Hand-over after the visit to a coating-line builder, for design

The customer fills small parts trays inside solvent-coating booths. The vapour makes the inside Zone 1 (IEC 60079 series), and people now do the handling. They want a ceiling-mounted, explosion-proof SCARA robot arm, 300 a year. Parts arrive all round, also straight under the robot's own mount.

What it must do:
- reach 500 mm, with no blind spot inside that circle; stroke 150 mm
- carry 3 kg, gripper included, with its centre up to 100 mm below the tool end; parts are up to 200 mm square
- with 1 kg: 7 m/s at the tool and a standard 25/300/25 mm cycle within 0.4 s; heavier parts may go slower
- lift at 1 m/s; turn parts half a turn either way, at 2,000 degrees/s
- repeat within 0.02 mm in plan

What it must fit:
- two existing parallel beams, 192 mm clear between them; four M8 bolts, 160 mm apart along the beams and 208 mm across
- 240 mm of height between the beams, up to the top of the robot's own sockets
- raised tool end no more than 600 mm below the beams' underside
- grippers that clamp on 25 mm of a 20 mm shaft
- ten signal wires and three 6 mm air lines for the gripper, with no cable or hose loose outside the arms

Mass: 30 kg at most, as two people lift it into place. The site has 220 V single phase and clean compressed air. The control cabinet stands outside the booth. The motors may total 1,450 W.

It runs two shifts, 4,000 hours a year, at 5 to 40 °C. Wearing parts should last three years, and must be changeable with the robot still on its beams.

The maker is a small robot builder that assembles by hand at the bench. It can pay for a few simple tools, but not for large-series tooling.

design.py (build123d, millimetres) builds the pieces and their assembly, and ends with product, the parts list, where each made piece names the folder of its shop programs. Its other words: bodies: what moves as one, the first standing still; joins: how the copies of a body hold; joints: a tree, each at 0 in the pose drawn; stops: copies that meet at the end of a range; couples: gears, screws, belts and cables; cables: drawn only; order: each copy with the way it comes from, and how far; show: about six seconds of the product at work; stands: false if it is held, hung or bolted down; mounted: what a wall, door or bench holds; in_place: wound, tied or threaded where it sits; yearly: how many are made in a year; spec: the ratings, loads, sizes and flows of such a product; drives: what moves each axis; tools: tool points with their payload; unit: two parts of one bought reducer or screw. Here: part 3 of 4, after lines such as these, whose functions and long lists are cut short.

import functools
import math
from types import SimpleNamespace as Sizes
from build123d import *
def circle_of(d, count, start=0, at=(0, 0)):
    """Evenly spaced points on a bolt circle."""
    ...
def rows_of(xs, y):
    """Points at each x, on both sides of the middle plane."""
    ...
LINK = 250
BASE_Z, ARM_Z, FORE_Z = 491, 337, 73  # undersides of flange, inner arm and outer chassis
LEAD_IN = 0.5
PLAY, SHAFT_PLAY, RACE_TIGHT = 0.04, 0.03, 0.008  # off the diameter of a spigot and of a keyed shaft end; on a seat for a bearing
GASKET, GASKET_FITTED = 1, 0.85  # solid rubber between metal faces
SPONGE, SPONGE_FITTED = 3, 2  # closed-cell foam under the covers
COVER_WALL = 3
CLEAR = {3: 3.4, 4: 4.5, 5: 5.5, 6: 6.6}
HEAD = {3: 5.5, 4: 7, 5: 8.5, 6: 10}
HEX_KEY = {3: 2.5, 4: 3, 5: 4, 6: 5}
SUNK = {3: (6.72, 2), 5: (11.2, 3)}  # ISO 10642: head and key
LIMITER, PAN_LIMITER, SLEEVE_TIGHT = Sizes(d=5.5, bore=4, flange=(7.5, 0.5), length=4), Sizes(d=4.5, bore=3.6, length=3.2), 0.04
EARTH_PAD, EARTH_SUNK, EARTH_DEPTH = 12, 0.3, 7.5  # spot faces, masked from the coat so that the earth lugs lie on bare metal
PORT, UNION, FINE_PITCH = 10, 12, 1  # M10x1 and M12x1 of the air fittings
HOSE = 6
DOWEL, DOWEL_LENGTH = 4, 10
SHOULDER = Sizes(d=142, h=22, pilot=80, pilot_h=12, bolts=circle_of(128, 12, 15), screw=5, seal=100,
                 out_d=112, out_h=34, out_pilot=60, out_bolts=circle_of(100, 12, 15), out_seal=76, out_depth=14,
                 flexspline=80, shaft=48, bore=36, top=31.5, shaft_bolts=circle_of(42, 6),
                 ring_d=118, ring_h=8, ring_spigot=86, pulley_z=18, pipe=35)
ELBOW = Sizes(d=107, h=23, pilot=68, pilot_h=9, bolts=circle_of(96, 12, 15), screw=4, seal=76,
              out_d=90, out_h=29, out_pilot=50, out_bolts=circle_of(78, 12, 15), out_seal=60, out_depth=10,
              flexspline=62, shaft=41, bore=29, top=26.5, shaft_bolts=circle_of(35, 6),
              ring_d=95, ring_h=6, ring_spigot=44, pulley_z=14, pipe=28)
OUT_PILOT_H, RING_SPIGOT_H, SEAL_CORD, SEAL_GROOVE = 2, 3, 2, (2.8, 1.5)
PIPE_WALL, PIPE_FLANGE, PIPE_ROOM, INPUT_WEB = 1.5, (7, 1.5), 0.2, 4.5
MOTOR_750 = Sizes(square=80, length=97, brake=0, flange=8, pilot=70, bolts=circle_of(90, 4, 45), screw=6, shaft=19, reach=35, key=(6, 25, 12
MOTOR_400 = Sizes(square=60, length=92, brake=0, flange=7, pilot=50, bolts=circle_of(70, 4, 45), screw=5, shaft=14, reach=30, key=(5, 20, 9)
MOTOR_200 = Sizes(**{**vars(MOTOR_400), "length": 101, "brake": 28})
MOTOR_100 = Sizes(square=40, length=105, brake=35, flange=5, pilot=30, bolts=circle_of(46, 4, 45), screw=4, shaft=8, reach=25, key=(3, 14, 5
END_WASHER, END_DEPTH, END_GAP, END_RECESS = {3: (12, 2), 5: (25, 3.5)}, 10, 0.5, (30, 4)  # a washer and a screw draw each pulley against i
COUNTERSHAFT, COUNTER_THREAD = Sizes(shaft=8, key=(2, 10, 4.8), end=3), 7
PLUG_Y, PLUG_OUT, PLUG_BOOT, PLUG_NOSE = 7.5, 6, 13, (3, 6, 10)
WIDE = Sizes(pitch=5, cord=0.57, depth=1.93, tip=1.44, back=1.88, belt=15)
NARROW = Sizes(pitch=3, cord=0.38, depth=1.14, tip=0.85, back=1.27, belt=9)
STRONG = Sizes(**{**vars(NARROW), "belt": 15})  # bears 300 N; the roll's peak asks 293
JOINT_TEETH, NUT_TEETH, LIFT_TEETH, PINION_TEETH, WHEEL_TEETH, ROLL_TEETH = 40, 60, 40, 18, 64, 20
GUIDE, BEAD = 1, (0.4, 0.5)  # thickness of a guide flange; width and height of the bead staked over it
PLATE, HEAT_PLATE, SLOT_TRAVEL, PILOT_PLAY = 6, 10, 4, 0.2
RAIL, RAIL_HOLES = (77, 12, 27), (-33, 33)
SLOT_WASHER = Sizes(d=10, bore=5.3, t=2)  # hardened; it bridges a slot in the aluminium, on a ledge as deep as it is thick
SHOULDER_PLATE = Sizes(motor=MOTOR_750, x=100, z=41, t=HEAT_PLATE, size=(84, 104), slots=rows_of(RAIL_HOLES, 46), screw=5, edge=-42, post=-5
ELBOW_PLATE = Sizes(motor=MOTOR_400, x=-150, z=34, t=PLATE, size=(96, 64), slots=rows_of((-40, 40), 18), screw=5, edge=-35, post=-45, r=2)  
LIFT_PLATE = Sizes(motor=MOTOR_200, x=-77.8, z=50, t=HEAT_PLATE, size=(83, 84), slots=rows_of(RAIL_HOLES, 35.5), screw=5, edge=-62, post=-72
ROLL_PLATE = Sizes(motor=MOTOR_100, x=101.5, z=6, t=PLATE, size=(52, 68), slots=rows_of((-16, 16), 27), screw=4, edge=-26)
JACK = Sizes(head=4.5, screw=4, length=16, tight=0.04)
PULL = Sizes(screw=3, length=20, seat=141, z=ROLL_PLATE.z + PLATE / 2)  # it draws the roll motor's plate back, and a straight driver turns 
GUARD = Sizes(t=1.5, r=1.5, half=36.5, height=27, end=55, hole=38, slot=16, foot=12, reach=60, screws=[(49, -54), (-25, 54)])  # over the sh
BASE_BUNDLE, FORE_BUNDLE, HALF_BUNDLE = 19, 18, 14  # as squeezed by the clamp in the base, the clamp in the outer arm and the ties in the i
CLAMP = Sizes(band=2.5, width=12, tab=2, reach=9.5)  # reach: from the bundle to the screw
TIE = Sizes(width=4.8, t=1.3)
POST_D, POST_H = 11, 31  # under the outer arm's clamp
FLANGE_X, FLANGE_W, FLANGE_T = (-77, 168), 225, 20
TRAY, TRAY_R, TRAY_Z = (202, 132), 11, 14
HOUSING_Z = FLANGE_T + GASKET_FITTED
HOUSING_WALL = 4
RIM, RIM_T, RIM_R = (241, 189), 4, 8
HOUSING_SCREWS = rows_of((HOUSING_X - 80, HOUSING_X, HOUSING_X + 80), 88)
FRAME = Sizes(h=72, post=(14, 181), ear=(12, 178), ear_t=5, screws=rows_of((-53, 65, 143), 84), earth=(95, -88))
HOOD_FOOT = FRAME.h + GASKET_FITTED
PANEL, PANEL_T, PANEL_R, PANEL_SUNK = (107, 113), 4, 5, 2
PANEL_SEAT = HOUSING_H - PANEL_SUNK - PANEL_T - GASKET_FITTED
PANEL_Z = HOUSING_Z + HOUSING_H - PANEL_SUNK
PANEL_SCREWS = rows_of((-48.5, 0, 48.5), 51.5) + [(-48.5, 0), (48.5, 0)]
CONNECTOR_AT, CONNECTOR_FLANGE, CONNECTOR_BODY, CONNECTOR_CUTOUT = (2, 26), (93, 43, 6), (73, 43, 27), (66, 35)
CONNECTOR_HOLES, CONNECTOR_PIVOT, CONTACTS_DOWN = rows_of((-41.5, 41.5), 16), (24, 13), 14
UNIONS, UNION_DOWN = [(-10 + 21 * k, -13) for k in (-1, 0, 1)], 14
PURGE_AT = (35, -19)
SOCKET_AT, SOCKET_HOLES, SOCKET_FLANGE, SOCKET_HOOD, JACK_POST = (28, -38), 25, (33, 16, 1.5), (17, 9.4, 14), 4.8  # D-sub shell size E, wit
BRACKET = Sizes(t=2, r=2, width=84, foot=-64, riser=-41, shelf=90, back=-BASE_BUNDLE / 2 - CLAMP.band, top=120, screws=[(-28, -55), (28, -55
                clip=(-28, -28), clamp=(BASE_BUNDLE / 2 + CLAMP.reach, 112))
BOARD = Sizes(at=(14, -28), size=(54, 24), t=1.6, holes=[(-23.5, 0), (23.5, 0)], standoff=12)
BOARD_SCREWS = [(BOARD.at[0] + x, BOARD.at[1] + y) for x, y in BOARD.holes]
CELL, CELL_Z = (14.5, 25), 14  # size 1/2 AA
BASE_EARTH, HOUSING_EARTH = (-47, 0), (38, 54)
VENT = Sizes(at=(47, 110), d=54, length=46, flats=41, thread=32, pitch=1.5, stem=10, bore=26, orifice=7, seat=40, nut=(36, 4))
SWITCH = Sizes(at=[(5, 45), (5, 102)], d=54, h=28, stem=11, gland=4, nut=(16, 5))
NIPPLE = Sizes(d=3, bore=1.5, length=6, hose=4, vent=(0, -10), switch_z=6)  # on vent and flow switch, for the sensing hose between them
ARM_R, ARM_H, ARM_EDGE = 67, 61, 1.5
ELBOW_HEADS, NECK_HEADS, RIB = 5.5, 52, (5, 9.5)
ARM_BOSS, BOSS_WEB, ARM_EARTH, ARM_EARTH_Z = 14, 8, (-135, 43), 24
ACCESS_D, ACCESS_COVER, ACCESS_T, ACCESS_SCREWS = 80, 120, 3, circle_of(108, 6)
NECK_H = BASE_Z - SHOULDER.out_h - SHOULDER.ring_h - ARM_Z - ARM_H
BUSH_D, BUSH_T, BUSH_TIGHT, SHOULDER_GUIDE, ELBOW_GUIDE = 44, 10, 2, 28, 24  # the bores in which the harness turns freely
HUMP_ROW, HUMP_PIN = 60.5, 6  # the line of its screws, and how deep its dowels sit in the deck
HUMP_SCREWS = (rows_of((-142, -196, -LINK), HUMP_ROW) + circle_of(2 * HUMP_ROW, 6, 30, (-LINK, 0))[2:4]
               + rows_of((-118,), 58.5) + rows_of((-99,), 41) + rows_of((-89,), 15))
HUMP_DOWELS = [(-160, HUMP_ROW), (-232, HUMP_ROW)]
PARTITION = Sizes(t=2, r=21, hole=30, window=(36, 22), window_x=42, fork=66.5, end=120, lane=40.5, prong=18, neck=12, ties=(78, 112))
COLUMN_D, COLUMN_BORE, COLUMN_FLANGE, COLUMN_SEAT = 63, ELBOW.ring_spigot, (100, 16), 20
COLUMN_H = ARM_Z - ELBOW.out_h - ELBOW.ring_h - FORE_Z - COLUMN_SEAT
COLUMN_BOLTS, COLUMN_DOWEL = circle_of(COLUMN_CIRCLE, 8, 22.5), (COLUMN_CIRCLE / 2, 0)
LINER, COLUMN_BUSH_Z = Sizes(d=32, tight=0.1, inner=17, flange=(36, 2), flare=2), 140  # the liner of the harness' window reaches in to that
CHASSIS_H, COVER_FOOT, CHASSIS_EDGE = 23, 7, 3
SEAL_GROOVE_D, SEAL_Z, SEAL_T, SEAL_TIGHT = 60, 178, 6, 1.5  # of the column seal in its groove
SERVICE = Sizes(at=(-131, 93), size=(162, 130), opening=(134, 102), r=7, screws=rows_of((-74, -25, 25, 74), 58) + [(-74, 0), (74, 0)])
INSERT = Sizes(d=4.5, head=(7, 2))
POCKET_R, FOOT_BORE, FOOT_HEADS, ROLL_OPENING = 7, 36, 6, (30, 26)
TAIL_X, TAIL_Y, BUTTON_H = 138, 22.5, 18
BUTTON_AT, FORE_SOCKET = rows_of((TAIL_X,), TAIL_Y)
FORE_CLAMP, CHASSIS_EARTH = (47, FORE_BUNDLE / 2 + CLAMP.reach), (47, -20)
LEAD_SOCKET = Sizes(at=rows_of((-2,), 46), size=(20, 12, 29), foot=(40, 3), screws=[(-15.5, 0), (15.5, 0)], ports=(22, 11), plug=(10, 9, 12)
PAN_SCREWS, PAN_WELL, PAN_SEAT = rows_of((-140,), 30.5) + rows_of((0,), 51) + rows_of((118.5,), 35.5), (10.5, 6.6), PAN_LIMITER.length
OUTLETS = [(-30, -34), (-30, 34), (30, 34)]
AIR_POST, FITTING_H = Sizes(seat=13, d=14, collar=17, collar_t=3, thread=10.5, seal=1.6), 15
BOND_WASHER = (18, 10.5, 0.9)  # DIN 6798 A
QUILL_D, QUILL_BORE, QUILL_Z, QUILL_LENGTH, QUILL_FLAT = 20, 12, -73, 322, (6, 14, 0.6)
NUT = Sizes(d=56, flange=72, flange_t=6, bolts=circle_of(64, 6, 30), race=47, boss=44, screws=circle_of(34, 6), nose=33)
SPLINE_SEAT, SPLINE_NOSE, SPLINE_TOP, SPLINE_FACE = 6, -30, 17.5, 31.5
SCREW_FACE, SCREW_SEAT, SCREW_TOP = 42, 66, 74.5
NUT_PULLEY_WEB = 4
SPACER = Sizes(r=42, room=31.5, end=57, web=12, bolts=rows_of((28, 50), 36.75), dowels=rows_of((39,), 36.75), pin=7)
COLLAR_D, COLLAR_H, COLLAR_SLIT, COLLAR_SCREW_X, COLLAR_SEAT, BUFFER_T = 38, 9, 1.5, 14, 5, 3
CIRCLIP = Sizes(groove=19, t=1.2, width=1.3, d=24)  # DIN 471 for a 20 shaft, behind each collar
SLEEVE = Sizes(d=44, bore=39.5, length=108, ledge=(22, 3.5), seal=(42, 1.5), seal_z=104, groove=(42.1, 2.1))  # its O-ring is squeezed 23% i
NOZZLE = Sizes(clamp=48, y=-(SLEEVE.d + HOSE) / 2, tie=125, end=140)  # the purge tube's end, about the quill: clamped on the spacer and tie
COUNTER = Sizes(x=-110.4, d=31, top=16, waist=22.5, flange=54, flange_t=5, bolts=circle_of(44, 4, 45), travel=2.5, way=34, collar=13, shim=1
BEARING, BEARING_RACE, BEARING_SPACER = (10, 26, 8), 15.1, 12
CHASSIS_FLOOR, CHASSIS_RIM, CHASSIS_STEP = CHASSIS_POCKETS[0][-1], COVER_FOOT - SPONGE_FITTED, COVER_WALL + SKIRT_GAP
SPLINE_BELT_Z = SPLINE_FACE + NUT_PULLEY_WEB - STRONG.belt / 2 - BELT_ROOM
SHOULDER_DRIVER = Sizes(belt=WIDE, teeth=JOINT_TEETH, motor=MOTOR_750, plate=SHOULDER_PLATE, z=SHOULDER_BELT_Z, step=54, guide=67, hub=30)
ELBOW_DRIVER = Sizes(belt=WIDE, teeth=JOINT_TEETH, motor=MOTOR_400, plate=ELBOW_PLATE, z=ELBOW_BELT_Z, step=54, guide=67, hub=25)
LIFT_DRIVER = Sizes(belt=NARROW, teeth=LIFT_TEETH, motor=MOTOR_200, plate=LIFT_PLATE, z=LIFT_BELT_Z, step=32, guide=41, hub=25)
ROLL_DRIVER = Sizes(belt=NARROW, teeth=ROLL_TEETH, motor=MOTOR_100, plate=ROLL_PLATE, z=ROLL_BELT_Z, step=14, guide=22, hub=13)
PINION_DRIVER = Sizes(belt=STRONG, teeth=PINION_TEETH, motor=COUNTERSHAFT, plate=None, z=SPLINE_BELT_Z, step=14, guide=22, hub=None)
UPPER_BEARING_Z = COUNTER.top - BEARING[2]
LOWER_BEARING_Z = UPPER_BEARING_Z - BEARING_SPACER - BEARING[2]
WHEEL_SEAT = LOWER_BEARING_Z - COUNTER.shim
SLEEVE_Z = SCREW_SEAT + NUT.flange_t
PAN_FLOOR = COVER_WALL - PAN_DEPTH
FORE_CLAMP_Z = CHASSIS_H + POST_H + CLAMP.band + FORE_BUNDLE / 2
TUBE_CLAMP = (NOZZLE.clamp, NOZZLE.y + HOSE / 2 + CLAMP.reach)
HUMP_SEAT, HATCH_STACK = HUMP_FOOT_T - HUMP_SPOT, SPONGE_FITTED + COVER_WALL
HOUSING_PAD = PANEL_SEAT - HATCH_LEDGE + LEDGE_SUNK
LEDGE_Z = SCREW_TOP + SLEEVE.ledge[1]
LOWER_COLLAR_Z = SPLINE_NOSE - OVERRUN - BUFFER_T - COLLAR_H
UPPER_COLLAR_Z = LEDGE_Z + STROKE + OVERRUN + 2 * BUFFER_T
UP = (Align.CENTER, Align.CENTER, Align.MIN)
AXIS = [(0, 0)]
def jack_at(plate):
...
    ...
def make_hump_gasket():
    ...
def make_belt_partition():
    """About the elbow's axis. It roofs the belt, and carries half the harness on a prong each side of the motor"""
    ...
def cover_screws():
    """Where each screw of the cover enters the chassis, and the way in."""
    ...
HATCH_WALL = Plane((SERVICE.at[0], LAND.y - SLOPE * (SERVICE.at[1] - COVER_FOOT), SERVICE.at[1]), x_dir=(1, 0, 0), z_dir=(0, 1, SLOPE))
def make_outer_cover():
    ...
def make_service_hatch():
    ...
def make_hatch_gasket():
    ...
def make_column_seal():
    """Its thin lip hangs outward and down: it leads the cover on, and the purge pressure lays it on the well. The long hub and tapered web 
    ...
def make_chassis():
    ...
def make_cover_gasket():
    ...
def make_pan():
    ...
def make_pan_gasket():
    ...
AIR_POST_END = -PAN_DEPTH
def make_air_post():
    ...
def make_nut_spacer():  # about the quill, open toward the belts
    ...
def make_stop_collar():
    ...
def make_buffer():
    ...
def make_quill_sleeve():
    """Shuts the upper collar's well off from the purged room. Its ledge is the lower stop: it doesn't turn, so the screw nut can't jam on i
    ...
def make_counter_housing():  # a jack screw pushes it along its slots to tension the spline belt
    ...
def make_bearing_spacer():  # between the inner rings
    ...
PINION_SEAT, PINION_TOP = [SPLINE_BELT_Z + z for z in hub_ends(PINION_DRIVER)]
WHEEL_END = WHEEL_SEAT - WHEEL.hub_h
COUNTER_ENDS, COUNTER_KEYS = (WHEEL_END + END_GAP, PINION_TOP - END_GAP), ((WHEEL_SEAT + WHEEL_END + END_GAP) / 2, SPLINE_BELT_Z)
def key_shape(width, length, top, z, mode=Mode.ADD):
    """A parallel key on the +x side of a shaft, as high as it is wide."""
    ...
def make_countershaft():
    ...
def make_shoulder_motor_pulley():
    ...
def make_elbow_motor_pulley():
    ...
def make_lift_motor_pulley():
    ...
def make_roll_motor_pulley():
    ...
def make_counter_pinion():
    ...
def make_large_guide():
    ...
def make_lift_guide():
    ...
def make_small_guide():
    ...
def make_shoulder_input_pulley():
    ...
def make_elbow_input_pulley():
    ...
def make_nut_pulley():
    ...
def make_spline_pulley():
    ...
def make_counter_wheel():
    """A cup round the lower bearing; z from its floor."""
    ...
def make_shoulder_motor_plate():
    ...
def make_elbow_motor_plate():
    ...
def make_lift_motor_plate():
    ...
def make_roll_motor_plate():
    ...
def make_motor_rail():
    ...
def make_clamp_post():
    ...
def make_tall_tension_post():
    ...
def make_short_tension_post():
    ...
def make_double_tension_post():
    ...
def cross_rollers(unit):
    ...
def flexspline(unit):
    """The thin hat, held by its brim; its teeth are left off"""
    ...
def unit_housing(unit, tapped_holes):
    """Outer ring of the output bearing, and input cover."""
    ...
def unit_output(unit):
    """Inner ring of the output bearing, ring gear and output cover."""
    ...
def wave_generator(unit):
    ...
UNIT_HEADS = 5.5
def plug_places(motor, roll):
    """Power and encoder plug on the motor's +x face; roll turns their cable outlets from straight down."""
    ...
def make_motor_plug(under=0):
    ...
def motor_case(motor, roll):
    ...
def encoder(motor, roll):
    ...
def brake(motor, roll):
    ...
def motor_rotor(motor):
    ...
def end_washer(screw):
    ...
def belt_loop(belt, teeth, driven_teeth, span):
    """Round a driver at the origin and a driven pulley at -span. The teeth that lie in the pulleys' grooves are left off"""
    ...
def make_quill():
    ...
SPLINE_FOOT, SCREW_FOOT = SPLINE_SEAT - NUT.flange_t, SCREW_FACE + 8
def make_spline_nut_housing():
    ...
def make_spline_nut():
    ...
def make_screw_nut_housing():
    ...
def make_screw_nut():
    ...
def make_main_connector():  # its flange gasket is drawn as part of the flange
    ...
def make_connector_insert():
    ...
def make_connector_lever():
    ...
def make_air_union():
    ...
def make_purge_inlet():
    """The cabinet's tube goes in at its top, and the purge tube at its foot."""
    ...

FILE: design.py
def make_user_socket():  # its flange gasket is drawn as part of the flange
    face = SOCKET_FLANGE[2]
    with BuildPart() as part:
        prism(rounded_plan(SOCKET_FLANGE[:2], 1.5), 0, face)
        with BuildSketch() as shell:
            Trapezoid(16.5, 8, 80)
            fillet(shell.vertices(), 2)
        prism(shell.sketch, 0, face + 5.8)
        prism(inset(shell.sketch, 0.7), face + 4.5, face + 5.8, Mode.SUBTRACT)
        prism(rounded_plan(SOCKET_HOOD[:2], 2), -SOCKET_HOOD[2], 0)
        hole(socket_screws((0, 0)), CLEAR[3], 0, face)
    return part.part


JACK_STUD, LOCK_THREAD = 5.5, Sizes(d=2.845, pitch=0.635, depth=4)  # 4-40 UNC, for the lock screws of a D-sub plug


def make_jack_post():
    with BuildPart() as part:
        hexagon(JACK_POST, 0, JACK_POST)
        boss(AXIS, 3, -JACK_STUD, 0)
        hole(AXIS, LOCK_THREAD.d, JACK_POST - LOCK_THREAD.depth, JACK_POST)
    return part.part


ELBOW_NOSE, STEM = 14, 8  # how far an outlet's port stands out, and the length of a fitting's thread


def make_outlet_elbow():
    """z from its seat; the tube's port looks along +x."""
    with BuildPart() as part:
        hexagon(13, -4, 0)
        boss(AXIS, PORT, -14, STEM)
        cross_hole((0, 0, -8.5), (1, 0, 0), 9.5, ELBOW_NOSE + 1, Mode.ADD)
        hole(AXIS, 4, -8.5, STEM)
        cross_hole((-2, 0, -8.5), (1, 0, 0), HOSE, ELBOW_NOSE + 3)
    return part.part


def make_tube_fitting():
    with BuildPart() as part:
        hexagon(13, 0, 6)
        boss(AXIS, PORT, -STEM, FITTING_H)
        hole(AXIS, 4, -STEM, FITTING_H)
        hole(AXIS, HOSE, 2, FITTING_H)
    return part.part


def diaphragm_switch():
    """z from its seat, inward. The port in its lid is open to the room; its sealing washer is drawn as part of it"""
    s = SWITCH
    with BuildPart() as part:
        turned(chamfered((0, -s.stem), (PORT / 2, -s.stem, LEAD_IN), (PORT / 2, 0), (PORT, 0), (PORT, 2), (s.d / 2, 2, 2), (s.d / 2, s.h, 2), (0, s.h)))
        cross_hole((0, 0, s.h / 2), (1, 0, 0), 9, s.d / 2 + s.gland, Mode.ADD)
        hole(AXIS, 4, s.h - 5, s.h)
    return part.part


def make_pressure_switch():
    """It senses the room against the outside air in its stem."""
    with BuildPart() as part:
        add(diaphragm_switch())
        hole(AXIS, 3, -SWITCH.stem, 0)
    return part.part


def make_flow_switch():
    """Its stem is blind: it senses the room against the air behind the vent's orifice, which a hose brings to its nipple."""
    with BuildPart() as part:
        add(diaphragm_switch())
        cross_hole((0, 0, NIPPLE.switch_z), (1, 0, 0), NIPPLE.d, SWITCH.d / 2 + NIPPLE.length, Mode.ADD)
        cross_hole((SWITCH.d / 2, 0, NIPPLE.switch_z), (1, 0, 0), NIPPLE.bore, NIPPLE.length)
    return part.part


def make_purge_vent():
    """z from its seat, outward. A pipe through its stem taps the air between orifice and spark arrestor.
    Its rubber washer is drawn as part of it, and the relief flap round its orifice and the spark arrestor in its mouth are left out"""
    v = VENT
    with BuildPart() as part:
        turned(chamfered((0, -v.stem), (v.thread / 2, -v.stem, LEAD_IN), (v.thread / 2, 0), (v.seat / 2, 0), (v.seat / 2, 8), (v.d / 2, 8, 1), (v.d / 2, v.length, 2), (0, v.length)))
        hexagon(v.flats, 2, 8)
        hole(AXIS, v.bore, -v.stem, 20)
        hole(AXIS, v.orifice, 20, 22)
        hole(AXIS, v.d - 8, 22, v.length)
        boss([NIPPLE.vent], NIPPLE.d, -v.stem - NIPPLE.length, 20)
        hole([NIPPLE.vent], NIPPLE.bore, -v.stem - NIPPLE.length, 22)
    return part.part


def flanged_sleeve(length):
    """z from its foot."""
    r, (rim, t) = (LIMITER.d + SLEEVE_TIGHT) / 2, LIMITER.flange
    return revolved([(LIMITER.bore / 2, 0), (r, 0), (r, length), (rim / 2, length), (rim / 2, length + t), (LIMITER.bore / 2, length + t)])


def make_hatch_insert():
    """z from the cover's skin; its head lies inside."""
    r, (head, t) = (INSERT.d - PLAY) / 2, INSERT.head
    return revolved([(1.5, 0), (1.5, -COVER_WALL - t), (head / 2, -COVER_WALL - t), (head / 2, -COVER_WALL), (r, -COVER_WALL), (r, 0)])


def make_release_button():
    with BuildPart() as part:
        hexagon(14, -3, 0)
        boss(AXIS, UNION, 0, STEM)
        boss(AXIS, UNION - 1.5, STEM, BUTTON_H)
        hole(AXIS, 8.06, -3, 3)
    return part.part


def make_button_cap():
    return revolved(chamfered((0, -4.5), (4, -4.5, LEAD_IN), (4, 1), (0, 1)))


def lead_ports():
    return [Location((LEAD_SOCKET.size[0] / 2, 0, z)) for z in LEAD_SOCKET.ports]


def make_lead_plug(under=0):
    width, height, length = LEAD_SOCKET.plug
    with BuildPart() as part:
        with BuildSketch(Plane.YZ):
            RectangleRounded(width, height, 2)
        extrude(amount=length)
        with BuildSketch(Plane.YZ):
            Trapezoid(width - 2 - under, height - 2 - under, 78)
        extrude(amount=-length / 2)
    return part.part


def make_lead_socket():
    """A motor's two flying leads go in at its top, and the harness plugs into its +x face."""
    s = LEAD_SOCKET
    with BuildPart() as part:
        prism(rounded_plan((s.foot[0], s.size[1]), 3), 0, s.foot[1])
        prism(rounded_plan(s.size[:2], 1), 0, s.size[2])
        hole(s.screws, CLEAR[3], 0, s.foot[1])
        for port in lead_ports():
            add(port * make_lead_plug(PLAY), mode=Mode.SUBTRACT)
    return part.part


def harness_clamp(bundle):
    """A cushioned P-clamp, about its screw; the bundle runs along y."""
    x, r = -bundle / 2 - CLAMP.reach, bundle / 2 + CLAMP.band
    with BuildPart() as part:
        with BuildSketch(Plane.XZ):
            with Locations((x, 0)):
                Rectangle(CLAMP.width / 2 - x, CLAMP.tab, align=(Align.MIN, Align.MIN))
            with Locations((x, r)):
                Circle(r)
                Circle(bundle / 2, mode=Mode.SUBTRACT)
        extrude(amount=CLAMP.width / 2, both=True)
        hole(AXIS, CLEAR[5], 0, CLAMP.tab)
    return part.part

def make_cable_tie():
    """Round half the harness and the neck of the partition's prong; z from the partition's underside."""
    r, t = HALF_BUNDLE / 2, PARTITION.t
    with BuildPart() as part:
        with BuildSketch(Plane.YZ):
            for grow, mode in ((TIE.t, Mode.ADD), (0, Mode.SUBTRACT)):
                half = PARTITION.neck / 2 + grow
                with BuildLine():
                    ThreePointArc((r + grow, t + r), (0, t + 2 * r + grow), (-r - grow, t + r))
                    Polyline((-r - grow, t + r), (-half, t), (-half, -grow), (half, -grow), (half, t), (r + grow, t + r))
                make_face(mode=mode)
        extrude(amount=TIE.width / 2, both=True)
        with Locations((0, 0, t + 2 * r)):
            Box(TIE.width + 2, 6, 5, align=UP)
    return part.part


def make_tube_tie():
    """Round the quill sleeve and the purge tube."""
    with BuildPart() as part:
        with BuildSketch() as band:
            for grow, mode in ((TIE.t, Mode.ADD), (0, Mode.SUBTRACT)):
                large, small = SLEEVE.d / 2 + grow, HOSE / 2 + grow
                sine = (large - small) / -NOZZLE.y
                cosine = math.sqrt(1 - sine ** 2)
                near, far = (large * cosine, -large * sine), (small * cosine, NOZZLE.y - small * sine)
                with BuildLine():
                    ThreePointArc(near, (0, large), (-near[0], near[1]))
                    Line((-near[0], near[1]), (-far[0], far[1]))
                    ThreePointArc((-far[0], far[1]), (0, NOZZLE.y - small), far)
                    Line(far, near)
                make_face(mode=mode)
        extrude(band.sketch, amount=TIE.width / 2, both=True)
        with Locations((SLEEVE.d / 2, 0, 0)):
            Box(5, 6, TIE.width + 2, align=(Align.MIN, Align.CENTER, Align.CENTER))
    return part.part


def make_pipe_grommet():
    """z from the mouth of the shoulder's cable pipe."""
    bore, seat = SHOULDER_GUIDE / 2, SHOULDER.pipe / 2 - PIPE_WALL + 0.2
    return revolved(chamfered((bore, -8, LEAD_IN), (seat, -8, LEAD_IN), (seat, 0), (SHOULDER.pipe / 2, 0), (SHOULDER.pipe / 2, 2, LEAD_IN), (bore, 2, 1.5)))


def grommet(bore, sheet_hole, sheet):
    return revolved(chamfered((bore / 2, -2, 1), (sheet_hole / 2 + 2, -2, 0.8), (sheet_hole / 2 + 2, 0), (sheet_hole / 2, 0), (sheet_hole / 2, sheet),
                              (sheet_hole / 2 + 2, sheet), (sheet_hole / 2 + 2, sheet + 2, 0.8), (bore / 2, sheet + 2, 1)))


def make_cell():
    with BuildPart() as part:
        cross_hole((-CELL[1] / 2, 0, CELL_Z), (1, 0, 0), *CELL, Mode.ADD)
    return part.part


def make_cell_clip():
    with BuildPart() as part:
        Box(16, CELL[0] + 2.5, CELL_Z + 4, align=UP)
        add(make_cell(), mode=Mode.SUBTRACT)
        hole(AXIS, CLEAR[3], 0, CELL_Z)
        hole(AXIS, 6.5, 2.5, CELL_Z)
    return part.part


def make_standoff():
    with BuildPart() as part:
        hexagon(5.5, 0, BOARD.standoff)
        boss(AXIS, 3, -6, 0)
        hole(AXIS, 3, BOARD.standoff - 7, BOARD.standoff)
    return part.part


def make_earth_lug():
    with BuildPart() as part:
        boss(AXIS, 8, 0, 1)
        with Locations((6, 0, 0)):
            Box(8, 4, 1, align=UP)
        cross_hole((7, 0, 2.2), (1, 0, 0), 4.4, 6, Mode.ADD)
        hole(AXIS, 4.3, 0, 1)
    return part.part


def make_key():
    with BuildPart() as part:
        key_shape(*COUNTERSHAFT.key, 0)
    return part.part


def make_quill_circlip():
    lugs = rows_of((-CIRCLIP.d / 2,), 3.5)
    with BuildPart() as part:
        boss(AXIS, CIRCLIP.d, 0, CIRCLIP.t)
        boss(lugs, 4.5, 0, CIRCLIP.t)
        hole(AXIS, CIRCLIP.groove, 0, CIRCLIP.t)
        hole(lugs, 2, 0, CIRCLIP.t)
        with Locations((-CIRCLIP.d / 2, 0, 0)):
            Box(10, 2, CIRCLIP.t, align=UP, mode=Mode.SUBTRACT)
    return part.part


def o_ring(bore, cord=SEAL_CORD):
    with BuildPart() as part:
        Torus((bore + cord) / 2, cord / 2)
    return part.part


def socket_screw(head, d, length, top, key, socket):
    with BuildPart() as part:
        turned([(0, -length), (0.38 * d, -length), (d / 2, 0.12 * d - length), *head, (0, top)])
        hexagon(key, top - socket, top, Mode.SUBTRACT)
    return part.part


@functools.cache
def cap_screw(d, length):  # ISO 4762
    return socket_screw([(d / 2, 0), (HEAD[d] / 2, 0), (HEAD[d] / 2, 0.9 * d), (0.45 * HEAD[d], d)], d, length, d, HEX_KEY[d], 0.55 * d)


@functools.cache
def sunk_screw(d, length):  # ISO 10642
    head, key = SUNK[d]
    return socket_screw([(d / 2, (d - head) / 2), (head / 2, 0)], d, length, 0, key, 0.4 * d)


@functools.cache
def button_screw(d, length):  # ISO 7380
    return socket_screw([(d / 2, 0), (0.95 * d, 0), (0.95 * d, 0.08 * d), (0.86 * d, 0.22 * d), (0.43 * d, 0.55 * d)], d, length, 0.55 * d, d / 2 + 0.5, d / 3)


@functools.cache
def hex_screw(length):  # ISO 4017 M5
    with BuildPart() as part:
        turned(chamfered((0, -length), (2.5, -length, 0.6), (2.5, 0), (0, 0)))
        hexagon(8, 0, 3.5)
    return part.part


@functools.cache
def set_screw(d, length):  # ISO 4026
    return socket_screw([(d / 2, 0)], d, length, 0, d / 2, 0.5 * d)


def nut(d, flats, height):
    with BuildPart() as part:
        hexagon(flats, 0, height)
        hole(AXIS, d, 0, height)
    return part.part


# ================================================================ places
BASE, ARM, FORE = Location((0, 0, BASE_Z)), Location((0, 0, ARM_Z)), Location((-LINK, 0, FORE_Z))
QUILL = FORE * Location((-LINK, 0, 0))
ELBOW_AT = ARM * Location((-LINK, 0, 0))
FLIP = (180, 0, 0)


def place(frame, z=0, at=(0, 0), turn=(0, 0, 0)):
    return frame * Location((*at, z), turn)


def places(frame, z, points, turn=(0, 0, 0)):
    return [place(frame, z, at, turn) for at in points]


# Each motor: its link, driving pulley, turn of the motor and of its plugs.
DRIVES = [Sizes(link=BASE, driver=SHOULDER_DRIVER, turn=90, roll=90), Sizes(link=ARM, driver=ELBOW_DRIVER, turn=-90, roll=-90),
          Sizes(link=FORE, driver=LIFT_DRIVER, turn=0, roll=-90), Sizes(link=FORE, driver=ROLL_DRIVER, turn=90, roll=90)]
for drive in DRIVES:
    drive.plate = drive.driver.plate
    drive.seat = place(drive.link, drive.plate.z, (drive.plate.x, 0))
    drive.face = place(drive.seat, drive.plate.t)
    drive.case = place(drive.face, turn=(0, 0, drive.turn))
    drive.pulley = place(drive.link, drive.driver.z, (drive.plate.x, 0))
    drive.end = place(drive.pulley, hub_ends(drive.driver)[0], turn=FLIP)
    drive.plugs = [drive.case * plug for plug in plug_places(drive.plate.motor, drive.roll)]
J1, J2, J3, J4 = DRIVES
COUNTER_AT = place(FORE, 0, (COUNTER.x, 0))
PINION = place(COUNTER_AT, SPLINE_BELT_Z)
LARGE_ENDS, SMALL_ENDS = [J1.end, J2.end, J3.end], [J4.end, place(COUNTER_AT, PINION_TOP), place(COUNTER_AT, WHEEL_END, turn=FLIP)]
JACK_TIPS = [place(drive.seat, drive.plate.t / 2, (drive.plate.edge, 0)) for drive in (J1, J2, J3)] + [place(COUNTER_AT, CHASSIS_FLOOR + PLATE / 2, (-COUNTER.flange / 2, 0))]
RAILS = [p for drive in (J1, J3) for p in places(drive.seat, -RAIL[2], rows_of((0,), drive.plate.slots[-1][1]))]
CONNECTOR, SHELF = place(BASE, PANEL_Z, CONNECTOR_AT), place(BASE, TRAY_Z + BRACKET.shelf)
CLIP = place(SHELF, 0, BRACKET.clip)
SOCKETS = [place(BASE, PANEL_Z, SOCKET_AT), place(FORE, 0, FORE_SOCKET, (180, 0, 90))]
BASE_CLAMP = place(BASE, TRAY_Z + BRACKET.clamp[1], (BRACKET.clamp[0], BRACKET.back), (-90, 0, 0))
ARM_CLAMP = place(FORE, CHASSIS_H + POST_H, FORE_CLAMP, (0, 0, 90))
NOSE_CLAMP = place(QUILL, SCREW_SEAT, TUBE_CLAMP, (0, 0, 90))
VENT_SEAT = place(BASE, HOUSING_Z) * VENT_WALL.location
SWITCH_NUTS = [place(BASE, HOUSING_Z) * wall.location for wall in SWITCH_WALLS]
SWITCHES = [place(p, -HOUSING_WALL, turn=FLIP) for p in SWITCH_NUTS]
PARTITION_AT = place(ELBOW_AT, ELBOW_PLATE.z + PLATE)
LEAD_SOCKETS = places(FORE, CHASSIS_H, LEAD_SOCKET.at)
EARTH_PADS = [place(BASE, TRAY_Z - EARTH_SUNK, BASE_EARTH, (0, 0, 90)), place(ARM, ARM_EARTH_Z, ARM_EARTH),
              place(FORE, CHASSIS_H - EARTH_SUNK, CHASSIS_EARTH), place(BASE, HOUSING_Z + HOUSING_PAD, HOUSING_EARTH, (0, 180, 0))]
LUGS = [place(pad, 1) for pad in EARTH_PADS]  # each on a serrated washer, whose teeth bite the bare pad
FRAME_PAD = place(BASE, HOUSING_Z + RIM_T - EARTH_SUNK, FRAME.earth)  # here a washer and a dry screw earth the base frame to the flange
COLLARS = [place(QUILL, LOWER_COLLAR_Z, turn=(0, 0, 200)), place(QUILL, UPPER_COLLAR_Z, turn=(0, 0, 110))]
PAN_SEATS, COVER_SEATS = places(FORE, -PAN_SEAT, PAN_SCREWS, FLIP), [FORE * Plane(point, z_dir=-way).location for point, way in cover_screws()]
HATCH_AT = FORE * HATCH_WALL.location
HATCH_SEATS = places(HATCH_AT, 0, SERVICE.screws)


def guides(pulley, driver):
    return [place(pulley, z) for z in (-track(driver) - GUIDE, track(driver))]


def motor_screws(drive):
    return places(drive.face, drive.plate.motor.flange, drive.plate.motor.bolts)


if __name__ == "__main__":
    rail, plug, collar, buffer, circlip = make_motor_rail(), make_motor_plug(), make_stop_collar(), make_buffer(), make_quill_circlip()
    large_guide, lift_guide, small_guide = make_large_guide(), make_lift_guide(), make_small_guide()
    lever, union, socket, jack_post = make_connector_lever(), make_air_union(), make_user_socket(), make_jack_post()
    outlet, air_post, fitting, standoff, lug, key = make_outlet_elbow(), make_air_post(), make_tube_fitting(), make_standoff(), make_earth_lug(), make_key()
    lead_socket, lead_plug, tie, insert = make_lead_socket(), make_lead_plug(), make_cable_tie(), make_hatch_insert()
    limiter, hatch_limiter, pan_limiter = flanged_sleeve(LIMITER.length), flanged_sleeve(HATCH_STACK), ring(PAN_LIMITER.d + SLEEVE_TIGHT, PAN_LIMITER.bore, PAN_SEAT)
    switch_nut, bond_washer, slot_washer = nut(PORT, *SWITCH.nut), ring(*BOND_WASHER), ring(SLOT_WASHER.d, SLOT_WASHER.bore, SLOT_WASHER.t)
    joint_belt, middle_seal, post_seal = belt_loop(WIDE, JOINT_TEETH, JOINT_TEETH, SHOULDER_PLATE.x), o_ring(ELBOW.seal), o_ring(AIR_POST.seat)
    inner_ring, outer_ring = ring(BEARING_RACE, BEARING[0], BEARING[2]), ring(BEARING[1], BEARING_RACE + 0.1, BEARING[2])
    dowel = revolved(chamfered((0, 0), (DOWEL / 2, 0, 0.4), (DOWEL / 2, DOWEL_LENGTH, 0.4), (0, DOWEL_LENGTH)))
    small_nut, washer, lock_washer, sunk = nut(3, 5.5, 2.4), ring(9, 4.3, 0.8), ring(8, 4.3, 1), SEAL_CORD / 2 - SEAL_GROOVE[1]
    assembly = Compound(children=[
        # base
        place(BASE) * make_flange(),  # Flange-1
        place(BASE, FLANGE_T) * make_base_gasket(),  # Base gasket-1
        place(BASE, HOUSING_Z) * make_base_frame(),  # Base frame-1
        place(BASE, HOUSING_Z + FRAME.h) * make_frame_gasket(),  # Frame gasket-1
        place(BASE, HOUSING_Z) * make_base_housing(),  # Base housing-1
        *[p * button_screw(5, 16) for p in places(BASE, HOUSING_Z + RIM_T, HOUSING_SCREWS) + places(BASE, HOUSING_Z + HOOD_FOOT + FRAME.ear_t, FRAME.screws)],  # Housing screw
        place(BASE, HOUSING_Z + PANEL_SEAT) * make_connector_gasket(),  # Connector gasket-1
        place(BASE, PANEL_Z - PANEL_T) * make_connector_plate(),  # Connector plate-1
        *[p * sunk_screw(3, 10) for p in places(BASE, PANEL_Z, PANEL_SCREWS)],  # Panel screw
        CONNECTOR * make_main_connector(),  # Main connector-1
        CONNECTOR * make_connector_insert(),  # Connector insert-1
        *[place(CONNECTOR, turn=(0, 0, a)) * lever for a in (0, 180)],  # Connector lever
        *[p * cap_screw(4, 10) for p in places(CONNECTOR, CONNECTOR_FLANGE[2], CONNECTOR_HOLES)],  # Connector screw
        *[p * union for p in places(BASE, PANEL_Z, UNIONS)],  # Air union
        place(BASE, PANEL_Z, PURGE_AT) * make_purge_inlet(),  # Purge inlet-1
        *[p * socket for p in SOCKETS],  # User socket
        *[p * jack_post for at in SOCKETS for p in places(at, SOCKET_FLANGE[2], socket_screws((0, 0)))],  # Jack post
        place(BASE, TRAY_Z) * make_harness_bracket(),  # Harness bracket-1
        place(BASE, TRAY_Z) * make_belt_guard(),  # Belt guard-1
        *[p * cap_screw(4, 10) for p in places(BASE, TRAY_Z + BRACKET.t, BRACKET.screws) + places(BASE, TRAY_Z + GUARD.t, GUARD.screws)],  # Bracket screw
        BASE_CLAMP * harness_clamp(BASE_BUNDLE),  # Base clamp-1
        *[place(p, CLAMP.tab) * cap_screw(5, 12) for p in (BASE_CLAMP, NOSE_CLAMP)],  # Clamp screw
        place(BASE_CLAMP, -BRACKET.t, turn=FLIP) * nut(5, 8, 4.7),  # Clamp nut-1
        CLIP * make_cell_clip(),  # Cell clip-1
        place(CLIP, 2.5) * button_screw(3, 8),  # Clip screw-1
        place(CLIP, -BRACKET.t, turn=FLIP) * small_nut,  # Clip nut-1
        CLIP * make_cell(),  # Backup cell-1
        *[p * standoff for p in places(SHELF, 0, BOARD_SCREWS)],  # Standoff
        *[p * small_nut for p in places(SHELF, -BRACKET.t, BOARD_SCREWS, FLIP)],  # Standoff nut
        place(SHELF, BOARD.standoff, BOARD.at) * make_battery_board(),  # Battery board-1
        *[p * button_screw(3, 6) for p in places(SHELF, BOARD.standoff + BOARD.t, BOARD_SCREWS)],  # Board screw
        SWITCHES[0] * make_pressure_switch(),  # Pressure switch-1
        SWITCHES[1] * make_flow_switch(),  # Flow switch-1
        *[p * switch_nut for p in SWITCH_NUTS],  # Switch nut
        VENT_SEAT * make_purge_vent(),  # Purge vent-1
        place(VENT_SEAT, -HOUSING_WALL, turn=FLIP) * nut(VENT.thread, *VENT.nut),  # Vent nut-1
        *[p * lug for p in LUGS],  # Earth lug
        *[p * lock_washer for p in EARTH_PADS + [FRAME_PAD]],  # Earth washer
        place(FRAME_PAD, 1) * cap_screw(4, 12),  # Frame earth screw-1
        *[place(p, 1) * cap_screw(4, 8) for p in LUGS],  # Earth screw
        # shoulder
        BASE * unit_housing(SHOULDER, False),  # Shoulder gear housing-1
        BASE * flexspline(SHOULDER),  # Shoulder flexspline-1
        BASE * cross_rollers(SHOULDER),  # Shoulder crossed rollers-1
        BASE * unit_output(SHOULDER),  # Shoulder gear output-1
        BASE * wave_generator(SHOULDER),  # Shoulder wave generator-1
        place(BASE, sunk) * o_ring(SHOULDER.seal),  # Large O-ring-1
        *[p * middle_seal for p in (place(BASE, -SHOULDER.out_h - sunk), place(ELBOW_AT, sunk))],  # Middle O-ring
        *[p * cap_screw(5, 25) for p in places(BASE, UNIT_HEADS - SHOULDER.h, SHOULDER.bolts, FLIP)],  # Shoulder gear screw
        place(BASE, SHOULDER.top) * make_shoulder_input_pulley(),  # Shoulder input pulley-1
        *[p * cap_screw(3, 10) for at, unit in ((BASE, SHOULDER), (ELBOW_AT, ELBOW)) for p in places(at, unit.top + INPUT_WEB, unit.shaft_bolts)],  # Input pulley screw
        place(BASE, -SHOULDER.out_h) * make_shoulder_pipe(),  # Shoulder cable pipe-1
        place(BASE, pipe_top(SHOULDER)) * make_pipe_grommet(),  # Base grommet-1
        place(BASE, -SHOULDER.out_h) * make_shoulder_ring(),  # Shoulder ring-1
        place(ARM, ARM_H) * make_neck(),  # Neck-1
        *[p * cap_screw(5, 80) for p in places(ARM, NECK_HEADS, SHOULDER.out_bolts, FLIP)],  # Neck bolt
        # inner arm
        ARM * make_inner_arm(),  # Inner arm-1
        place(ARM, ARM_H - 3 - BUSH_T) * make_arm_bush(),  # Arm harness bush-1
        place(ARM, ACCESS_T + GASKET_FITTED - GASKET) * make_access_gasket(),  # Access gasket-1
        ARM * make_access_cover(),  # Access cover-1
        *[p * sunk_screw(3, 8) for p in places(ARM, 0, ACCESS_SCREWS, FLIP)],  # Access screw
        place(ARM, ARM_H - SPONGE_FITTED) * make_hump_gasket(),  # Hump gasket-1
        place(ARM, ARM_H) * make_hump_cover(),  # Hump cover-1
        *[p * button_screw(4, 12) for p in places(ARM, ARM_H + HUMP_SEAT, HUMP_SCREWS)],  # Hump screw
        PARTITION_AT * make_belt_partition(),  # Belt partition-1
        *[p * tie for p in places(PARTITION_AT, 0, rows_of(PARTITION.ties, PARTITION.lane))],  # Cable tie
        PARTITION_AT * grommet(ELBOW_GUIDE, PARTITION.hole, PARTITION.t),  # Elbow grommet-1
        # elbow
        ELBOW_AT * unit_housing(ELBOW, True),  # Elbow gear housing-1
        ELBOW_AT * flexspline(ELBOW),  # Elbow flexspline-1
        ELBOW_AT * cross_rollers(ELBOW),  # Elbow crossed rollers-1
        ELBOW_AT * unit_output(ELBOW),  # Elbow gear output-1
        ELBOW_AT * wave_generator(ELBOW),  # Elbow wave generator-1
        place(ELBOW_AT, -ELBOW.out_h - sunk) * o_ring(ELBOW.out_seal),  # Small O-ring-1
        *[p * cap_screw(4, 14) for p in places(ELBOW_AT, ELBOW_HEADS, ELBOW.bolts)],  # Elbow gear screw
        place(ELBOW_AT, ELBOW.top) * make_elbow_input_pulley(),  # Elbow input pulley-1
        place(ELBOW_AT, -ELBOW.out_h) * make_elbow_pipe(),  # Elbow cable pipe-1
        place(ELBOW_AT, -ELBOW.out_h) * make_elbow_ring(),  # Elbow ring-1
        place(FORE, COLUMN_SEAT) * make_column(),  # Column-1
        *[p * cap_screw(4, 30) for p in places(FORE, COLUMN_SEAT + COLUMN_H - COLUMN_FLANGE[1], ELBOW.out_bolts, FLIP)],  # Column bolt
        place(FORE, COLUMN_BUSH_Z) * make_column_bush(),  # Column harness bush-1
        place(FORE, FORE_CLAMP_Z, (COLUMN_D / 2, 0), (0, 90, 0)) * make_window_liner(),  # Window liner-1
        # outer arm
        FORE * make_chassis(),  # Chassis-1
        *[p * cap_screw(5, 25) for p in places(FORE, FOOT_HEADS, COLUMN_BOLTS, FLIP)],  # Foot screw
        *[p * dowel for p in (place(FORE, COLUMN_SEAT - 5, COLUMN_DOWEL), *places(QUILL, CHASSIS_H - 5, SPACER.dowels), *places(ARM, ARM_H - HUMP_PIN, HUMP_DOWELS))],  # Dowel
        place(FORE, CHASSIS_RIM) * make_cover_gasket(),  # Cover gasket-1
        FORE * make_outer_cover(),  # Outer cover-1
        *[p * limiter for p in COVER_SEATS],  # Screw sleeve
        *[place(p, LIMITER.length + LIMITER.flange[1]) * button_screw(3, 10) for p in COVER_SEATS],  # Cover screw
        *[p * insert for p in HATCH_SEATS],  # Hatch insert
        HATCH_AT * make_hatch_gasket(),  # Hatch gasket-1
        place(HATCH_AT, SPONGE_FITTED) * make_service_hatch(),  # Service hatch-1
        *[p * hatch_limiter for p in HATCH_SEATS],  # Hatch sleeve
        *[place(p, HATCH_STACK + LIMITER.flange[1]) * button_screw(3, 10) for p in HATCH_SEATS],  # Hatch screw
        place(FORE, SEAL_Z) * make_column_seal(),  # Column seal-1
        place(FORE, SPONGE_FITTED - SPONGE) * make_pan_gasket(),  # Pan gasket-1
        FORE * make_pan(),  # Pan-1
        *[place(p, -PAN_SEAT) * pan_limiter for p in PAN_SEATS],  # Pan sleeve
        *[p * cap_screw(3, 8) for p in PAN_SEATS],  # Pan screw
        *[p * air_post for p in places(FORE, 0, OUTLETS)],  # Air post
        *[p * post_seal for p in places(FORE, PAN_FLOOR + AIR_POST.seal / 2, OUTLETS)],  # Post O-ring
        *[p * bond_washer for p in places(FORE, AIR_POST_END, OUTLETS, FLIP)],  # Bonding washer
        *[p * outlet for p in places(FORE, AIR_POST_END - BOND_WASHER[2], OUTLETS, (0, 0, 180))],  # Air outlet
        *[p * fitting for p in places(FORE, CHASSIS_H, OUTLETS)],  # Tube fitting
        place(FORE, 0, BUTTON_AT) * make_release_button(),  # Release button-1
        place(FORE, 0, BUTTON_AT) * make_button_cap(),  # Release button cap-1
        place(ARM_CLAMP, -POST_H) * make_clamp_post(),  # Clamp post-1
        ARM_CLAMP * harness_clamp(FORE_BUNDLE),  # Arm clamp-1
        NOSE_CLAMP * harness_clamp(HOSE),  # Tube clamp-1
        place(QUILL, NOZZLE.tie) * make_tube_tie(),  # Tube tie-1
        *[p * lead_socket for p in LEAD_SOCKETS],  # Lead socket
        *[p * cap_screw(3, 8) for p in places(FORE, CHASSIS_H + LEAD_SOCKET.foot[1], lead_socket_screws())],  # Lead socket screw
        *[p * port * lead_plug for p in LEAD_SOCKETS for port in lead_ports()],  # Lead plug
        # quill
        place(QUILL, QUILL_Z) * make_quill(),  # Quill-1
        QUILL * make_spline_nut_housing(),  # Spline nut housing-1
        QUILL * make_spline_nut(),  # Spline nut-1
        QUILL * make_screw_nut_housing(),  # Screw nut housing-1
        QUILL * make_screw_nut(),  # Screw nut-1
        *[p * cap_screw(4, 12) for p in places(QUILL, SPLINE_FOOT, NUT.bolts, FLIP)],  # Spline nut screw
        *[p * cap_screw(4, 12) for p in places(QUILL, SCREW_SEAT + NUT.flange_t, NUT.bolts)],  # Screw nut screw
        place(QUILL, SPLINE_FACE) * make_spline_pulley(),  # Spline pulley-1
        place(QUILL, SCREW_FACE, turn=FLIP) * make_nut_pulley(),  # Nut pulley-1
        *[p * sunk_screw(3, 10) for p in places(QUILL, SPLINE_FACE + NUT_PULLEY_WEB, NUT.screws) + places(QUILL, SCREW_FACE - NUT_PULLEY_WEB, NUT.screws, FLIP)],  # Nut pulley screw
        place(QUILL, CHASSIS_H) * make_nut_spacer(),  # Nut spacer-1
        *[p * hex_screw(55) for p in places(QUILL, SCREW_SEAT, SPACER.bolts)],  # Spacer screw
        place(QUILL, SLEEVE_Z) * make_quill_sleeve(),  # Quill sleeve-1
        place(QUILL, SLEEVE_Z + SLEEVE.seal_z) * o_ring(*SLEEVE.seal),  # Sleeve O-ring-1
        *[p * collar for p in COLLARS],  # Stop collar
        *[p * Location((COLLAR_SCREW_X, COLLAR_SEAT, COLLAR_H / 2), (-90, 0, 0)) * cap_screw(3, 12) for p in COLLARS],  # Collar screw
        *[p * circlip for p in (place(COLLARS[0], -CIRCLIP.t), place(COLLARS[1], COLLAR_H))],  # Quill circlip
        *[place(QUILL, z) * buffer for z in (LOWER_COLLAR_Z + COLLAR_H, UPPER_COLLAR_Z - BUFFER_T, LEDGE_Z)],  # Buffer
        # roll countershaft
        COUNTER_AT * make_counter_housing(),  # Countershaft housing-1
        *[p * washer for p in places(COUNTER_AT, CHASSIS_FLOOR + COUNTER.flange_t, COUNTER.bolts)],  # Countershaft washer
        *[p * button_screw(4, 12) for p in places(COUNTER_AT, CHASSIS_FLOOR + COUNTER.flange_t + 0.8, COUNTER.bolts)],  # Countershaft screw
        *[place(COUNTER_AT, z) * outer_ring for z in (LOWER_BEARING_Z, UPPER_BEARING_Z)],  # Bearing outer ring
        *[place(COUNTER_AT, z) * inner_ring for z in (LOWER_BEARING_Z, UPPER_BEARING_Z)],  # Bearing inner ring
        place(COUNTER_AT, LOWER_BEARING_Z + BEARING[2]) * make_bearing_spacer(),  # Bearing spacer-1
        COUNTER_AT * make_countershaft(),  # Countershaft-1
        place(COUNTER_AT, WHEEL_SEAT) * ring(COUNTER.collar, COUNTERSHAFT.shaft + 0.1, COUNTER.shim),  # Shim ring-1
        *[place(COUNTER_AT, z) * key for z in COUNTER_KEYS],  # Key

        place(COUNTER_AT, WHEEL_SEAT) * make_counter_wheel(),  # Counter wheel-1
        # motors
        J1.case * motor_case(MOTOR_750, J1.roll),  # Shoulder motor-1
        J1.case * encoder(MOTOR_750, J1.roll),  # Shoulder encoder-1
        J1.face * motor_rotor(MOTOR_750),  # Shoulder rotor-1
        J2.case * motor_case(MOTOR_400, J2.roll),  # Elbow motor-1
        J2.case * encoder(MOTOR_400, J2.roll),  # Elbow encoder-1
        J2.face * motor_rotor(MOTOR_400),  # Elbow rotor-1
        J3.case * motor_case(MOTOR_200, J3.roll),  # Lift motor-1
        J3.case * brake(MOTOR_200, J3.roll),  # Lift brake-1
        J3.case * encoder(MOTOR_200, J3.roll),  # Lift encoder-1
        J3.face * motor_rotor(MOTOR_200),  # Lift rotor-1
        J4.case * motor_case(MOTOR_100, J4.roll),  # Roll motor-1
        J4.case * brake(MOTOR_100, J4.roll),  # Roll brake-1
        J4.case * encoder(MOTOR_100, J4.roll),  # Roll encoder-1
        J4.face * motor_rotor(MOTOR_100),  # Roll rotor-1
        *[p * plug for drive in DRIVES for p in drive.plugs],  # Motor plug
        J1.seat * make_shoulder_motor_plate(),  # Shoulder motor plate-1
        J2.seat * make_elbow_motor_plate(),  # Elbow motor plate-1
        J3.seat * make_lift_motor_plate(),  # Lift motor plate-1
        J4.seat * make_roll_motor_plate(),  # Roll motor plate-1
        *[p * cap_screw(6, 18) for p in motor_screws(J1)],  # Large motor screw
        *[p * cap_screw(5, 12) for p in motor_screws(J2)],  # Motor screw
        *[p * cap_screw(5, 16) for p in motor_screws(J3)],  # Lift motor screw
        *[p * cap_screw(4, 10) for p in motor_screws(J4)],  # Small motor screw
        *[p * rail for p in RAILS],  # Motor rail
        *[p * slot_washer for drive in (J1, J3) for p in places(drive.face, -SLOT_WASHER.t, drive.plate.slots)],  # Slot washer
        *[p * cap_screw(5, 45) for p in places(J1.face, 0, SHOULDER_PLATE.slots)],  # Post screw
        *[p * hex_screw(45) for p in (*places(J3.face, 0, LIFT_PLATE.slots), place(ARM_CLAMP, CLAMP.tab))],  # Hexagon post screw
        *[p * cap_screw(5, 16) for p in places(J2.face, PARTITION.t, ELBOW_PLATE.slots[:2]) + places(J2.face, 0, ELBOW_PLATE.slots[2:])],  # Elbow plate screw
        *[p * cap_screw(4, 12) for p in places(J4.face, 0, ROLL_PLATE.slots)],  # Roll plate screw
        place(BASE, TRAY_Z, *jack_at(SHOULDER_PLATE)) * make_tall_tension_post(),  # Tall tension post-1
        place(FORE, CHASSIS_FLOOR, *jack_at(LIFT_PLATE)) * make_double_tension_post(),  # Double tension post-1
        place(ARM, ELBOW_PLATE.z, *jack_at(ELBOW_PLATE)) * make_short_tension_post(),  # Short tension post-1
        *[place(p, 0, (-JACK.length, 0), (0, -90, 0)) * set_screw(JACK.screw, JACK.length) for p in JACK_TIPS],  # Jack screw
        place(FORE, PULL.z, (PULL.seat, 0), (0, 90, 0)) * cap_screw(PULL.screw, PULL.length),  # Pull screw-1
        # pulleys and belts
        J1.pulley * make_shoulder_motor_pulley(),  # Shoulder motor pulley-1
        J2.pulley * make_elbow_motor_pulley(),  # Elbow motor pulley-1
        J3.pulley * make_lift_motor_pulley(),  # Lift motor pulley-1
        J4.pulley * make_roll_motor_pulley(),  # Roll motor pulley-1
        PINION * make_counter_pinion(),  # Counter pinion-1
        *[p * large_guide for drive in (J1, J2) for p in guides(drive.pulley, drive.driver)],  # Large guide flange
        *[p * lift_guide for p in guides(J3.pulley, LIFT_DRIVER)],  # Lift guide flange
        *[p * small_guide for p in guides(J4.pulley, ROLL_DRIVER) + guides(PINION, PINION_DRIVER)],  # Small guide flange
        *[p * end_washer(5) for p in LARGE_ENDS],  # Large end washer
        *[place(p, END_WASHER[5][1]) * sunk_screw(5, 12) for p in LARGE_ENDS],  # Large end screw
        *[p * end_washer(3) for p in SMALL_ENDS],  # Small end washer
        *[place(p, END_WASHER[3][1]) * sunk_screw(3, 8) for p in SMALL_ENDS],  # Small end screw
        *[drive.pulley * joint_belt for drive in (J1, J2)],  # Joint belt
        J3.pulley * belt_loop(NARROW, LIFT_TEETH, NUT_TEETH, LINK + LIFT_PLATE.x),  # Lift belt-1
        J4.pulley * belt_loop(NARROW, ROLL_TEETH, WHEEL_TEETH, ROLL_PLATE.x - COUNTER.x),  # Roll motor belt-1
        PINION * belt_loop(STRONG, PINION_TEETH, NUT_TEETH, LINK + COUNTER.x),  # Spline belt-1
    ])


# ================================================================ harness
# A clamp in the base, four ties in the inner arm and a clamp in the outer arm grip it. Between them each joint twists about 390 of it, by 580 degrees a metre at most.
# No jacketed cable bears that, so the leads are greased, fine-stranded ETFE single cores and pairs, 1.5 across at most, that lie loose in slack braids:
# their skin is strained as that of a 5 mm torsion cable at 180 degrees a metre. They slide in the two bushes, the two grommets and the window's liner.
# The harness is one piece with plugs at its ends, and is changed after 20,000 h, or 5 million swings from end to end.
# The light blue leads plug into button, switches and user socket; those small plugs are left out
# A loop of 150 under the connector plate, for lifting the plate off, and a slack of 10 at each joint are left out
BEND = 3.2  # least radius, in diameters
ON = {"base": BASE, "inner arm": ARM, "outer arm": FORE}
TUBES, ELBOW_LEADS = ["tube 1", "tube 2", "tube 3"], ["elbow power", "elbow encoder"]
FORE_LEADS = ["roll power", "roll encoder", "lift power", "lift encoder"]
KINDS = {"tube": (HOSE, "blue plastic"), "feed": (5, "orange rubber"), "power": (4, "orange rubber"), "encoder": (4, "green rubber"), "earth": (3, "yellow rubber"),
         "cell": (2.5, "red rubber"), "backup": (4, "grey rubber"), "user": (4.5, "light blue rubber"), "switch": (3, "light blue rubber"), "button": (3, "light blue rubber"),
         "hose": (NIPPLE.hose, "blue plastic")}


def kind(name):
    return next(KINDS[word] for word in name.split() if word in KINDS)


def packed(bundle, rim, core):
    """Each strand's place in a round bundle: side by side round its rim, or in its core."""
    sizes = [kind(name)[0] for name in rim]
    lanes = [circle_of(bundle - d - 0.2, 1, 360 * (sum(sizes[:k]) + d / 2) / sum(sizes))[0] for k, d in enumerate(sizes)]
    return dict(zip(rim + core, lanes + circle_of(bundle / 4 * (len(core) > 1), len(core))))


def alternate(first, second):
    return [name for pair in zip(first, second) for name in pair]


SHOULDER_LANES = packed(BASE_BUNDLE, alternate(FORE_LEADS, TUBES + ["purge tube"]) + ["user"], ELBOW_LEADS + ["arm earth", "button", "chassis earth"])
ELBOW_LANES = packed(FORE_BUNDLE, alternate([*TUBES[:0:-1], TUBES[0], "purge tube"], FORE_LEADS), ["user", "button", "chassis earth"])
# In the inner arm the motors' leads and the purge tube pass on one side of the elbow motor, and the user's air and the intrinsically safe leads on the other.
TIE_LANES = {name: (side * PARTITION.lane + y, ELBOW_PLATE.z + PLATE + PARTITION.t + HALF_BUNDLE / 2 + z)
             for side, rim, core in ((-1, ELBOW_LEADS + FORE_LEADS + ["purge tube"], ["chassis earth"]), (1, TUBES + ["user", "button"], []))
             for name, (y, z) in packed(HALF_BUNDLE, rim, core).items()}
BASE_CLAMP_Z = TRAY_Z + BRACKET.clamp[1]


def run(name, body, *corners):
    """Points and directions along straight legs with round bends, from corners in a link's frame."""
    corners, radius = [ON[body].position + Vector(c) for c in corners], BEND * kind(name)[0]
    legs = [(b - a).normalized() for a, b in zip(corners, corners[1:])]
    points = [(corners[0], legs[0])]
    for corner, before, after in zip(corners[1:], legs, legs[1:]):
        angle, pivot = before.get_angle(after), Axis((0, 0, 0), before.cross(after))
        spoke = before.cross(pivot.direction) * radius
        centre = corner - before * radius * math.tan(math.radians(angle / 2)) - spoke
        for k in range(3):
            point = centre + spoke.rotate(pivot, angle * k / 2)
            if min((point - other).length for other in (points[-1][0], corners[-1])) > 2:
                points.append((point, before.rotate(pivot, angle * k / 2)))
    return [[body, [round(v, 2) for v in point], [round(v, 3) for v in way]] for point, way in points + [(corners[-1], legs[-1])]]


def jog(start, end):
    """The corners of an S between two points that a cable passes straight down."""
    start, end = Vector(start), Vector(end)
    lead = Vector(0, 0, min((start - end).length ** 2 / (4 * (start - end).Z), (start - end).Z / 2))
    return start, start - lead, end + lead, end


def spot(body, location, x=0, y=0, z=0):
    """A point of a placed piece, in its link's frame."""
    return (location * Location((x, y, z))).position - ON[body].position


def contact(k):
    """The k-th terminal under the main connector's insert."""
    return Vector(CONNECTOR_AT[0] + 8 * (k // 2) - 24, CONNECTOR_AT[1] + 14 * (k % 2) - 9, PANEL_Z - CONTACTS_DOWN)


def safe_contact(k):
    """The k-th lead under the user socket, which alone carries the intrinsically safe circuits."""
    return Vector(SOCKET_AT[0] + 4 * k - 6, SOCKET_AT[1], PANEL_Z - SOCKET_HOOD[2])


def boot(body, plug):
    return spot(body, plug, PLUG_OUT, 0, -PLUG_BOOT)


def barrel(body, lug):
    return spot(body, lug, 13, 0, 2.2)


def through_shoulder(name, start, *corners):
    """From the connector plate through the clamp, and down the shoulder's axis into the inner arm."""
    x, y = SHOULDER_LANES[name]
    return (run(name, "base", *jog(start, (x, y, BASE_CLAMP_Z + CLAMP.width / 2))[:3], (x, y, BASE_CLAMP_Z - CLAMP.width / 2))
            + run(name, "inner arm", (x, y, ARM_H + NECK_H), (x, y, 26 - x), *corners))


def through_ties(name, start, *corners):
    y, z = TIE_LANES[name]
    return through_shoulder(name, start, (-88, y, z - 20), (-122, y, z), (-192, y, z), *corners)


def through_elbow(name, start, *corners):
    """On over the partition, down the elbow's axis, out of the column's rear window and through the outer arm's clamp."""
    x, y = ELBOW_LANES[name]
    return (through_ties(name, start, (x - LINK, y, 78), (x - LINK, y, ELBOW_PLATE.z + PLATE))
            + run(name, "outer arm", (x, y, COLUMN_BUSH_Z), (x, y, FORE_CLAMP_Z + x), (FORE_CLAMP[0] + 26, y, FORE_CLAMP_Z + x), *corners))
